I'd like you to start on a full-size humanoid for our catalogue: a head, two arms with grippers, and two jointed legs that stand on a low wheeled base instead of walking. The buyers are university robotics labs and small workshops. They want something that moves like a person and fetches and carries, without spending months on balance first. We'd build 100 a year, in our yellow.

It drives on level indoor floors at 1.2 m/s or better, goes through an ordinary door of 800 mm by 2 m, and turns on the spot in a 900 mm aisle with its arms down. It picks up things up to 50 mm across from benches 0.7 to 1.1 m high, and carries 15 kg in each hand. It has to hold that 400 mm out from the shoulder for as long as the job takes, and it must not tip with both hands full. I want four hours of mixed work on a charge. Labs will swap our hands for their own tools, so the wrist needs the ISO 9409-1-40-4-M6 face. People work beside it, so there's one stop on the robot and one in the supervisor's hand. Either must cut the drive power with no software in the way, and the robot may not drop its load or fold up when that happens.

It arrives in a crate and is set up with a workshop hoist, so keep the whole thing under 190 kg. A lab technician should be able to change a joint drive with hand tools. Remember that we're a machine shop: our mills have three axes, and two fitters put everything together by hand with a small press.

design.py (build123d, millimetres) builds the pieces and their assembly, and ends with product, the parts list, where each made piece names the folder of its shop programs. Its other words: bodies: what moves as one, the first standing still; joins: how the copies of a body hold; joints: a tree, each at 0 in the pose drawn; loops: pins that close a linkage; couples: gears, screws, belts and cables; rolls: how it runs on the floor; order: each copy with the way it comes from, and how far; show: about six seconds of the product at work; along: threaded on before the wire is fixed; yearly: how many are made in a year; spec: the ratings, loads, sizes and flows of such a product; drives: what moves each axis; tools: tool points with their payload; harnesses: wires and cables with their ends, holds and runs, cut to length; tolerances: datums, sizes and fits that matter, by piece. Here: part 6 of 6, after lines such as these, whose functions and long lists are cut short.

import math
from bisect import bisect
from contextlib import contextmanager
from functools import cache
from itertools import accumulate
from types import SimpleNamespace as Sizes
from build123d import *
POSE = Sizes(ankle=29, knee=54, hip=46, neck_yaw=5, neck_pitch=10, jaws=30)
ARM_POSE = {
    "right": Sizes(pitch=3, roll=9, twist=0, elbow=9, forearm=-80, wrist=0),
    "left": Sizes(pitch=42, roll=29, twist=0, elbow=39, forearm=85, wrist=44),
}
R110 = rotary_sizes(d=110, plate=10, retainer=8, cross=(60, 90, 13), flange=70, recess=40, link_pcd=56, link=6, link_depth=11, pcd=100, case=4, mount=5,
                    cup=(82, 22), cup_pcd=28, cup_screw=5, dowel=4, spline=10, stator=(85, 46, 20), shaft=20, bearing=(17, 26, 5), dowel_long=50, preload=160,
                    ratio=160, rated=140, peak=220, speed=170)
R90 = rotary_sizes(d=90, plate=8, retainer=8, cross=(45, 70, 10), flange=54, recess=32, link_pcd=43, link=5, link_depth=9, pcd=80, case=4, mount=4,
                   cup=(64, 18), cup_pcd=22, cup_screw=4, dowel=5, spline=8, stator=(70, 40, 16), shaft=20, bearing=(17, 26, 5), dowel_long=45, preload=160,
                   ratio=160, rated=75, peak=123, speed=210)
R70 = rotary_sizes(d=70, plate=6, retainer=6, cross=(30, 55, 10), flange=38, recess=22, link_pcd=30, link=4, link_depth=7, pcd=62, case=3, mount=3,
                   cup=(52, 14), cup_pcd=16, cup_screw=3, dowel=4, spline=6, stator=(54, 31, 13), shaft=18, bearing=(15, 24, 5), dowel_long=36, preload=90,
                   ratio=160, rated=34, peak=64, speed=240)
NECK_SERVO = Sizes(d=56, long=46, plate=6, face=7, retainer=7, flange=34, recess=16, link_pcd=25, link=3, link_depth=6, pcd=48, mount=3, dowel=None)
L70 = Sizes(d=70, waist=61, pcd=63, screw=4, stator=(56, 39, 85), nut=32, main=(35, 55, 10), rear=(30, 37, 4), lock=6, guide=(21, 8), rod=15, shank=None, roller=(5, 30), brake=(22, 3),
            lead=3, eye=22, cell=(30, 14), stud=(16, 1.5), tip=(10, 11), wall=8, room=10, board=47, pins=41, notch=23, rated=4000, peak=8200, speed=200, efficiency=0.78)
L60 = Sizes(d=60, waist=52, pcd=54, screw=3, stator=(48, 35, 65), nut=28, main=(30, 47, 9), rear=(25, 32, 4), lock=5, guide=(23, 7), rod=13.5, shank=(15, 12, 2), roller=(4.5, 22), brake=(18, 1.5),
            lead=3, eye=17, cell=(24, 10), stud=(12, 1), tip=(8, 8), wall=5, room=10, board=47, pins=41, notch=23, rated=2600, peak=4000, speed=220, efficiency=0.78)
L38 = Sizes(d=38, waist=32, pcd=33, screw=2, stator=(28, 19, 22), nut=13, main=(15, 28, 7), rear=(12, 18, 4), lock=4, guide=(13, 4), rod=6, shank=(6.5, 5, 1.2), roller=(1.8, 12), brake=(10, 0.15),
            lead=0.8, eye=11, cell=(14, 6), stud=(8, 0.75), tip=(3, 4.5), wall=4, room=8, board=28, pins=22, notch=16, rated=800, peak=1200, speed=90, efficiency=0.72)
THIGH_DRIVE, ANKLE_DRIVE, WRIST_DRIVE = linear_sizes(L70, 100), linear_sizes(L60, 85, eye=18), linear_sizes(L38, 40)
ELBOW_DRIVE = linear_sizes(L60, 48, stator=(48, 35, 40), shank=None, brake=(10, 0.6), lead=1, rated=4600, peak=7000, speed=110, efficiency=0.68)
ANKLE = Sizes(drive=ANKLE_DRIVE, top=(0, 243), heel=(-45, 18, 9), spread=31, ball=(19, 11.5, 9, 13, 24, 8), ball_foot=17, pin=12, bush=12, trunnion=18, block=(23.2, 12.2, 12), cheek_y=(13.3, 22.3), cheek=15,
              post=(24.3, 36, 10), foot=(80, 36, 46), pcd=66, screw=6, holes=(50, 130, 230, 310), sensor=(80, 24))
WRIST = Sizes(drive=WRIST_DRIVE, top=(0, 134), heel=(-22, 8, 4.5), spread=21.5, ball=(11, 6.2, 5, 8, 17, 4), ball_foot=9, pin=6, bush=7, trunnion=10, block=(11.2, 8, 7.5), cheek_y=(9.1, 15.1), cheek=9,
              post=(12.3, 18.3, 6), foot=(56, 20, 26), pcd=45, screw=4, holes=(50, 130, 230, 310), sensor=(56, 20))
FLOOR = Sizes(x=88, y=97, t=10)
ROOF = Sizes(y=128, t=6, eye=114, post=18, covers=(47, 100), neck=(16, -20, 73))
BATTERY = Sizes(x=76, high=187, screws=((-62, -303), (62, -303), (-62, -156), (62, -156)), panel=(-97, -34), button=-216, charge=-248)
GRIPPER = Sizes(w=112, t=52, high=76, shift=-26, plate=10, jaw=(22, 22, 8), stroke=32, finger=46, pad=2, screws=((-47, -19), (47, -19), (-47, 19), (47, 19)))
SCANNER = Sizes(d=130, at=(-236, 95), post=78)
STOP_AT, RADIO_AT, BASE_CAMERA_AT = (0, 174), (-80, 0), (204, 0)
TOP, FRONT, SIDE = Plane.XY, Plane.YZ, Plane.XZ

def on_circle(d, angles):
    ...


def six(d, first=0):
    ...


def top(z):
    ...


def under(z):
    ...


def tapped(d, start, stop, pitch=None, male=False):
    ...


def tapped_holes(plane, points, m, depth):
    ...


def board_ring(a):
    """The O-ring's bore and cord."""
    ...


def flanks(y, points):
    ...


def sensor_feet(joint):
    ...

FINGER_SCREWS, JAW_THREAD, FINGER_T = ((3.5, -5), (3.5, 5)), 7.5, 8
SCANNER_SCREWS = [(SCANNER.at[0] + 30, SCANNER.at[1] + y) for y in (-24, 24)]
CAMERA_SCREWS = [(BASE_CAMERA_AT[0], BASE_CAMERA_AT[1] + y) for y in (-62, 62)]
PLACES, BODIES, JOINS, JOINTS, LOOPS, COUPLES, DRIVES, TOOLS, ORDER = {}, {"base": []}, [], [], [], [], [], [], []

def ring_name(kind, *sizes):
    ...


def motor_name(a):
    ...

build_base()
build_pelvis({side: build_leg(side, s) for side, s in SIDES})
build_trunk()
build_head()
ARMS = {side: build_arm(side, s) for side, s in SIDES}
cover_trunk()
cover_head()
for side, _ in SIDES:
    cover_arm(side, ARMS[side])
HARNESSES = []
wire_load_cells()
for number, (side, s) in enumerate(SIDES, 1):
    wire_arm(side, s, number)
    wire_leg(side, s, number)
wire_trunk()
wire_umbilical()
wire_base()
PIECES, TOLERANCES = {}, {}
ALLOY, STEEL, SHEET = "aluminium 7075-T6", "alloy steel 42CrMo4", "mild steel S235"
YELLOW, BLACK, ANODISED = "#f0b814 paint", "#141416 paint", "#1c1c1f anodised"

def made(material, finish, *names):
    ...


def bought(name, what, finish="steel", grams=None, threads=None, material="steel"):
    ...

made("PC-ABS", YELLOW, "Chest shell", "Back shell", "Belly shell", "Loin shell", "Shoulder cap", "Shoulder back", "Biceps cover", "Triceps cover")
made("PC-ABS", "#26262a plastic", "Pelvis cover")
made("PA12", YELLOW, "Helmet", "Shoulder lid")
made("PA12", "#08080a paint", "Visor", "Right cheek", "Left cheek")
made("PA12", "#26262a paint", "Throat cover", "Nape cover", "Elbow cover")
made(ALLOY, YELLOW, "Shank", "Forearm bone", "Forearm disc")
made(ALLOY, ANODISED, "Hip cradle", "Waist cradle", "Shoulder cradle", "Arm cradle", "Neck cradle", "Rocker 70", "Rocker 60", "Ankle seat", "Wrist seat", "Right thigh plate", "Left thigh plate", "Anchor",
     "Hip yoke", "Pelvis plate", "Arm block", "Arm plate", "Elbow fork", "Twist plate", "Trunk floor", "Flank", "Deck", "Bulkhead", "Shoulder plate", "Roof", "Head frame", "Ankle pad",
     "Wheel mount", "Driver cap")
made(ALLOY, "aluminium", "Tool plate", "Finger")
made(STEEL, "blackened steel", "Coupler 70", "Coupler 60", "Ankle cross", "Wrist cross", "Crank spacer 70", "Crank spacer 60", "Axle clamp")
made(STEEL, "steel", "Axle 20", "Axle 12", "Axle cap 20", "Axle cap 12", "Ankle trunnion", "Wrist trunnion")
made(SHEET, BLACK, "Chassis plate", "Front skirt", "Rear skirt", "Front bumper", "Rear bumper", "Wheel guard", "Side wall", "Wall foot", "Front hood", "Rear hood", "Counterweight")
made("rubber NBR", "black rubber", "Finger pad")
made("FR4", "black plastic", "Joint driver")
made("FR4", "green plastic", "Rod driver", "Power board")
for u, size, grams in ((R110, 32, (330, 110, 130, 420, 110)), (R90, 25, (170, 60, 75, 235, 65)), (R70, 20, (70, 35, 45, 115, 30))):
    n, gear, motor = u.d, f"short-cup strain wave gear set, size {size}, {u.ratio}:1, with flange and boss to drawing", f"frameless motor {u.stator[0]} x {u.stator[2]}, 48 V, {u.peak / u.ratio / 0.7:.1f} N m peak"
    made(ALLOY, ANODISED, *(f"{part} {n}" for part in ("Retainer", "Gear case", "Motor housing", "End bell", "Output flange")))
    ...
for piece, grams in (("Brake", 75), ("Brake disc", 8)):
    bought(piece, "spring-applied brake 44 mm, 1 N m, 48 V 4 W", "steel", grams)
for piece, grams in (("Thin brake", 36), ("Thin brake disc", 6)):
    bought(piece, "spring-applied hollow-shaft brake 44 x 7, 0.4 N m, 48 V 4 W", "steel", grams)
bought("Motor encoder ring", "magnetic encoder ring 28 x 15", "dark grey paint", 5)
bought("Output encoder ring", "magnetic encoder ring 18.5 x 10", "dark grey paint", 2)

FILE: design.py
for a, grams in ((THIGH_DRIVE, (570, 185, 45, 200, 25)), (ANKLE_DRIVE, (340, 115, 22, 120, 18)), (ELBOW_DRIVE, (210, 70, 22, 65, 18)), (WRIST_DRIVE, (45, 15, 5, 22, 4))):
    n, s = a.d, f"{a.d}x{a.stroke}"
    screw, motor = f"inverted planetary roller screw {a.rod:g} x {a.lead:g}, stroke {a.stroke}", f"frameless motor {a.stator[0]} x {a.stator[2]}, 48 V, {a.peak * a.lead / 2000 / math.pi / a.efficiency:.2g} N m peak"
    made(ALLOY, ANODISED, f"Shell {s}", f"Front cap {n}", f"Rear bracket {n}", f"Rear cap {n}")
    made(STEEL, "steel", f"Retaining nut {n}")
    made("brass C360", "brass", f"Magnet plug {n}")
    made("phosphor bronze", "bronze", f"Rod guide {s}")
    made("rubber NBR", "black rubber", f"Wiper {s}")
    bought(f"Screw nut {s}", screw, threads=[tapped(a.main[0], (0, 0, a.z_end), (0, 0, a.z_front - 1), 1, True)])
    bought(f"Screw rod {s}", screw, "chrome", threads=tapped_holes(top(a.z_tip), [(0, 0)], a.tip[0], a.tip[1] + 2))
    bought(f"Rod stator {motor_name(a)}", motor, "copper", grams[0])
    bought(f"Rod rotor {motor_name(a)}", motor, "dark grey paint", grams[1])
    for piece, mass in zip((f"Rod brake {s}", f"Rod brake disc {s}"), grams[3:]):
        bought(piece, f"spring-applied hollow-shaft brake {a.stator[0]} x {a.brake[0]}, {a.brake[1]:g} N m, 48 V 5 W", "steel", mass)
    bought(f"Load cell {n}", f"tension and compression load cell {a.peak * 1.22 / 1000:.2g} kN", grams=grams[2],
           threads=[*tapped_holes(under(0), [(0, 0)], a.tip[0], a.tip[1] + 1), tapped(a.stud[0], (0, 0, a.cell[1] + a.wall), (0, 0, a.cell[1]), a.stud[1], True)])
    ring = ring_name("O-ring", *board_ring(a))
    PIECES[ring] = {"bought": ring.replace("O-ring", "ORING"), "finish": "black rubber", "material": "rubber NBR"}
    stud = lambda root: [tapped(a.tip[0], (0, 0, a.eye + a.tip[1]), (0, 0, root), male=True)]
    if a is THIGH_DRIVE or a is ELBOW_DRIVE:
        bought(f"Rod end {n}", f"rod end M{a.tip[0]}, PTFE-lined", threads=stud(a.eye))
    else:
        bought(f"Ball eye {n}", f"spherical rod end M{a.tip[0]}, wide angle", "chrome", threads=stud((ANKLE if a is ANKLE_DRIVE else WRIST).ball[3]))
        PIECES[f"Jam nut M{a.tip[0]}"] = {"bought": f"ISO4035 M{a.tip[0]}", "finish": "zinc steel"}
        bought(f"Eye ball {n}", f"spherical rod end M{a.tip[0]}, wide angle", "chrome")
bought("Encoder magnet", "diametric magnet 6 x 2.5")
bought("Micro drive", "miniature servo drive 48 V 3 A, 6 A peak, with on-axis multi-turn absolute encoder, brake output and CAN FD", "green plastic", 5, material="FR4")

for name in PLACES:
    kind, _, size = name.rpartition(" ")
    if kind == "Screw":
        PIECES[name] = {"bought": "ISO4762 " + size, "finish": "blackened steel"}
    elif kind == "Tapping screw":
        PIECES[name] = {"bought": "TAPPING " + size}
    elif kind == "Pin":
        bought(name, f"hardened dowel pin {size}, m6")
    elif kind == "Hinge pin":
        bought(name, f"hardened and ground hinge pin {size}, f7, with head and circlip groove")
    elif kind == "Circlip":
        PIECES[name] = {"bought": f"DIN 471 circlip, spring clip for a {size} mm shaft", "finish": "blackened steel", "material": "spring steel", "flexible": True}
    elif kind in ("Bush", "Flanged bush"):
        bought(name, f"PTFE-lined steel-backed {kind.lower()} {size}", "bronze", material="phosphor bronze")
    elif kind == "Countersunk screw":
        PIECES[name] = {"bought": "ISO10642 " + size, "finish": "blackened steel"}
    elif kind in ("Inner ring", "Outer ring"):
        sizes = tuple(int(v) for v in size.split("x"))
        style = "crossed roller" if sizes in (R110.cross, R90.cross, R70.cross) else "four-point ball" if sizes in (L70.main, L60.main, L38.main) else "deep groove ball"
        bought(name, f"{style} bearing {size}", material="bearing steel 100Cr6")

for j, name, grams in ((ANKLE, "Ankle force sensor", 330), (WRIST, "Wrist force sensor", 130)):
    bought(name, f"six-axis force sensor {j.sensor[0]} mm, 20 to 60 V, CAN FD" + (", with a 6 mm locating hole in its tool face" if j is WRIST else ""), ANODISED, grams, tapped_holes(TOP, on_circle(j.pcd, j.holes), j.screw, 10) + tapped_holes(under(-j.sensor[1]), sensor_feet(j), 6, 9), "aluminium")
GRIPPER_UNIT = "parallel gripper with servo motor, self-locking worm gear, rack and pinion, 400 N a jaw, 48 V"
bought("Gripper", GRIPPER_UNIT, "#5f5a50 paint", 620, material="aluminium")
for piece in ("Gripper jaw", "Gripper counter jaw"):
    bought(piece, GRIPPER_UNIT, "blackened steel", 40, tapped_holes(under(-GRIPPER.jaw[2]), FINGER_SCREWS, 3, JAW_THREAD))
bought("Neck servo", "geared servo actuator 56 mm, 7 N m, 48 V, CAN FD", ANODISED, 240, tapped_holes(TOP, six(NECK_SERVO.pcd, 30), 3, NECK_SERVO.retainer), "aluminium")
bought("Neck servo output", "geared servo actuator 56 mm, 7 N m, 48 V, CAN FD", "steel", 60, tapped_holes(top(NECK_SERVO.face), six(NECK_SERVO.link_pcd), 3, NECK_SERVO.link_depth + 1))
bought("Head camera", "stereo depth camera, Ethernet, 12 V 3 W", "black plastic", 90, material="aluminium")
bought("Battery", "lithium battery 48 V 2.33 kWh with protection board, thermistors, on/off button and charging socket", "#30343a paint", 11500, [t for plane, points in flanks(FLOOR.y, BATTERY.screws) for t in tapped_holes(plane, points, 4, 9)], "aluminium")
bought("Perception computer", "AI computer 100 TOPS, 48 V 25 W", "aluminium", 420, material="aluminium")
bought("Motion computer", "real-time computer with four CAN FD ports, 48 V 15 W", "aluminium", 380, material="aluminium")
bought("Fan", "fan 40 mm, 48 V 2 W", "black plastic", 18, material="PBT-GF30")
bought("Contactor", "twin DC contactor 48 V 100 A, in series, with mirror contacts, precharge and coil economisers", "black plastic", 280, material="PBT-GF30")
bought("Main fuse", "two-way fuse block with fuses 58 V, 20 A time-lag and 5 A", "black plastic", 60, material="PBT-GF30")
bought("Brake resistor", "aluminium-housed resistor 8.2 ohm 50 W, with a thermal switch that opens at 100 C, and leads", "aluminium", 40, material="aluminium")
bought("Inertial unit", "inertial measurement unit, serial, 5 V", "#c04018 paint", 40, material="aluminium")
bought("Tie mount", "cable tie mount 12.5 x 12.5, for bonding with structural adhesive", "black plastic", material="PA6")
bought("Board spacer", "nylon spacer 3.2 x 6 x 8", "white plastic", material="PA6")
bought("Lifting eye", "lifting eye bolt DIN 580 M8", "chrome", threads=[tapped(8, (0, 0, -13), (0, 0, 0), male=True)])
bought("Eye post", "hexagon standoff M8 x 18, male and female", threads=[tapped(8, (0, 0, -ROOF.t), (0, 0, 0), male=True), tapped(8, (0, 0, ROOF.post), (0, 0, ROOF.post - 15))])
for piece, finish, grams, material in (("Hub stator", "steel", 2600, "steel"), ("Hub rotor", "aluminium", 2000, "aluminium"), ("Tyre", "black rubber", 800, "rubber")):
    bought(piece, "hub servo motor 10 inch, 48 V 200 W, with spring-applied brake of 12 N m, encoder and tyre", finish, grams, material=material)
for piece, finish, grams in (("Caster plate", "zinc steel", 170), ("Caster fork", "zinc steel", 180), ("Caster wheel", "dark grey plastic", 130)):
    bought(piece, "sprung swivel castor 60 mm, 150 kg", finish, grams)
bought("Wheel driver", "two-channel servo driver 48 V 15 A, CAN FD, with two torque-off inputs and a protected sensor supply of 24 V 1 A", ANODISED, 400, material="aluminium")
bought("Safety relay", "two-channel safety relay 48 V 3 W, with cross-fault detection, contactor feedback, monitored reset and four outputs", "#e0c010 plastic", 150, material="PA6")
bought("Network switch", "three-port Ethernet switch 24 V 2 W, with supply to two ports", ANODISED, 70, material="aluminium")
bought("Laser scanner", "laser scanner 24 V 6 W, Ethernet", "#202226 paint", 900, tapped_holes(under(0), [(x - SCANNER.at[0], SCANNER.at[1] - y) for x, y in SCANNER_SCREWS], 4, 9), "aluminium")
bought("Base camera", "obstacle depth sensor 24 V 3 W, Ethernet", "#6c6e70 paint", 350, tapped_holes(under(0), [(0, y - BASE_CAMERA_AT[1]) for _, y in CAMERA_SCREWS], 4, 9), "aluminium")
bought("Radio stop", "radio stop receiver with aerial and two safety contacts, and its hand-held sender with stop button", "black plastic", 110, [tapped(12, (0, 0, -12), (0, 0, 0), 1, True)], "ABS")
bought("Stop button", "emergency stop button 22 mm with two break contacts and guard collar", "#a8a59c plastic", 120, [tapped(22, (0, 0, -30), (0, 0, 0), 1, True)], "PA6")
bought("Reset button", "flush push button 22 mm with one make contact", "black plastic", 30, [tapped(22, (0, 0, -30), (0, 0, 0), 1, True)], "PA6")
for d in (12, 22):
    bought(f"Panel nut M{d}", f"panel nut M{d}x1", threads=[tapped(d, (0, 0, 5), (0, 0, 0), 1)])


def stance(ankle, knee, hip, sway=0):
    """The left leg follows the right one, as both stand on the base. sway: 1 leans and turns to the left."""
    return {"right ankle pitch": ankle - POSE.ankle, "right knee": knee - POSE.knee, "right hip pitch": hip - POSE.hip, "right ankle roll": sway / 2, "right hip roll": sway / 2, "right hip yaw": -2 * sway}


def shoulders(pitch, roll, twist, forearm):
    return {f"{side} {name}": value for side, p in ARM_POSE.items()
            for name, value in (("shoulder pitch", pitch - p.pitch), ("shoulder roll", roll - p.roll), ("arm twist", twist - p.twist), ("forearm twist", forearm - p.forearm))}


def forearms(elbow, wrist, yaw):
    return {f"{side} {name}": value for side, p in ARM_POSE.items() for name, value in (("elbow", elbow - p.elbow), ("wrist pitch", wrist - p.wrist), ("wrist yaw", yaw))}


def grip(gap):
    return {side + " grip": (gap - POSE.jaws) / 2 for side in ARM_POSE}


def look(yaw, pitch):
    return {"neck yaw": yaw - POSE.neck_yaw, "neck pitch": pitch - POSE.neck_pitch}


product = {
    "name": "Kepler K2 humanoid on a wheeled base",
    "yearly": 100,
    "pieces": PIECES,
    "tolerances": TOLERANCES,
    "bodies": BODIES,
    "joins": JOINS,
    "joints": JOINTS,
    "loops": LOOPS,
    "couples": COUPLES,
    "drives": DRIVES,
    "tools": TOOLS,
    "rolls": {"along": [1, 0, 0], "wheels": [["right wheel", "Tyre-1"], ["left wheel", "Tyre-2"]]},
    "order": ORDER,
    "harnesses": HARNESSES,
    "show": [
        {"move": {"roll": 300, **shoulders(35, 12, 0, 0), **grip(58), **look(0, 18)}, "seconds": 1.6},
        {"move": {**stance(38, 84, 70), **forearms(40, 0, 0)}, "seconds": 1},
        {"move": grip(20), "seconds": 0.5},
        {"move": {**stance(16, 32, 22, 1), **shoulders(6, 12, 0, 0), **forearms(95, -12, 8), **look(0, 6)}, "seconds": 1.2},
        {"move": {"waist roll": 4, "waist yaw": 50, **shoulders(14, 20, 15, 35), **forearms(50, 0, 0), **look(25, 6)}, "seconds": 1.4},
        {"move": grip(58), "seconds": 0.5},
    ],
    "spec": {"grams": 169000, "volts": 48},  # an estimate of 89 kg for the body, and 80 kg for the base with its counterweight
}
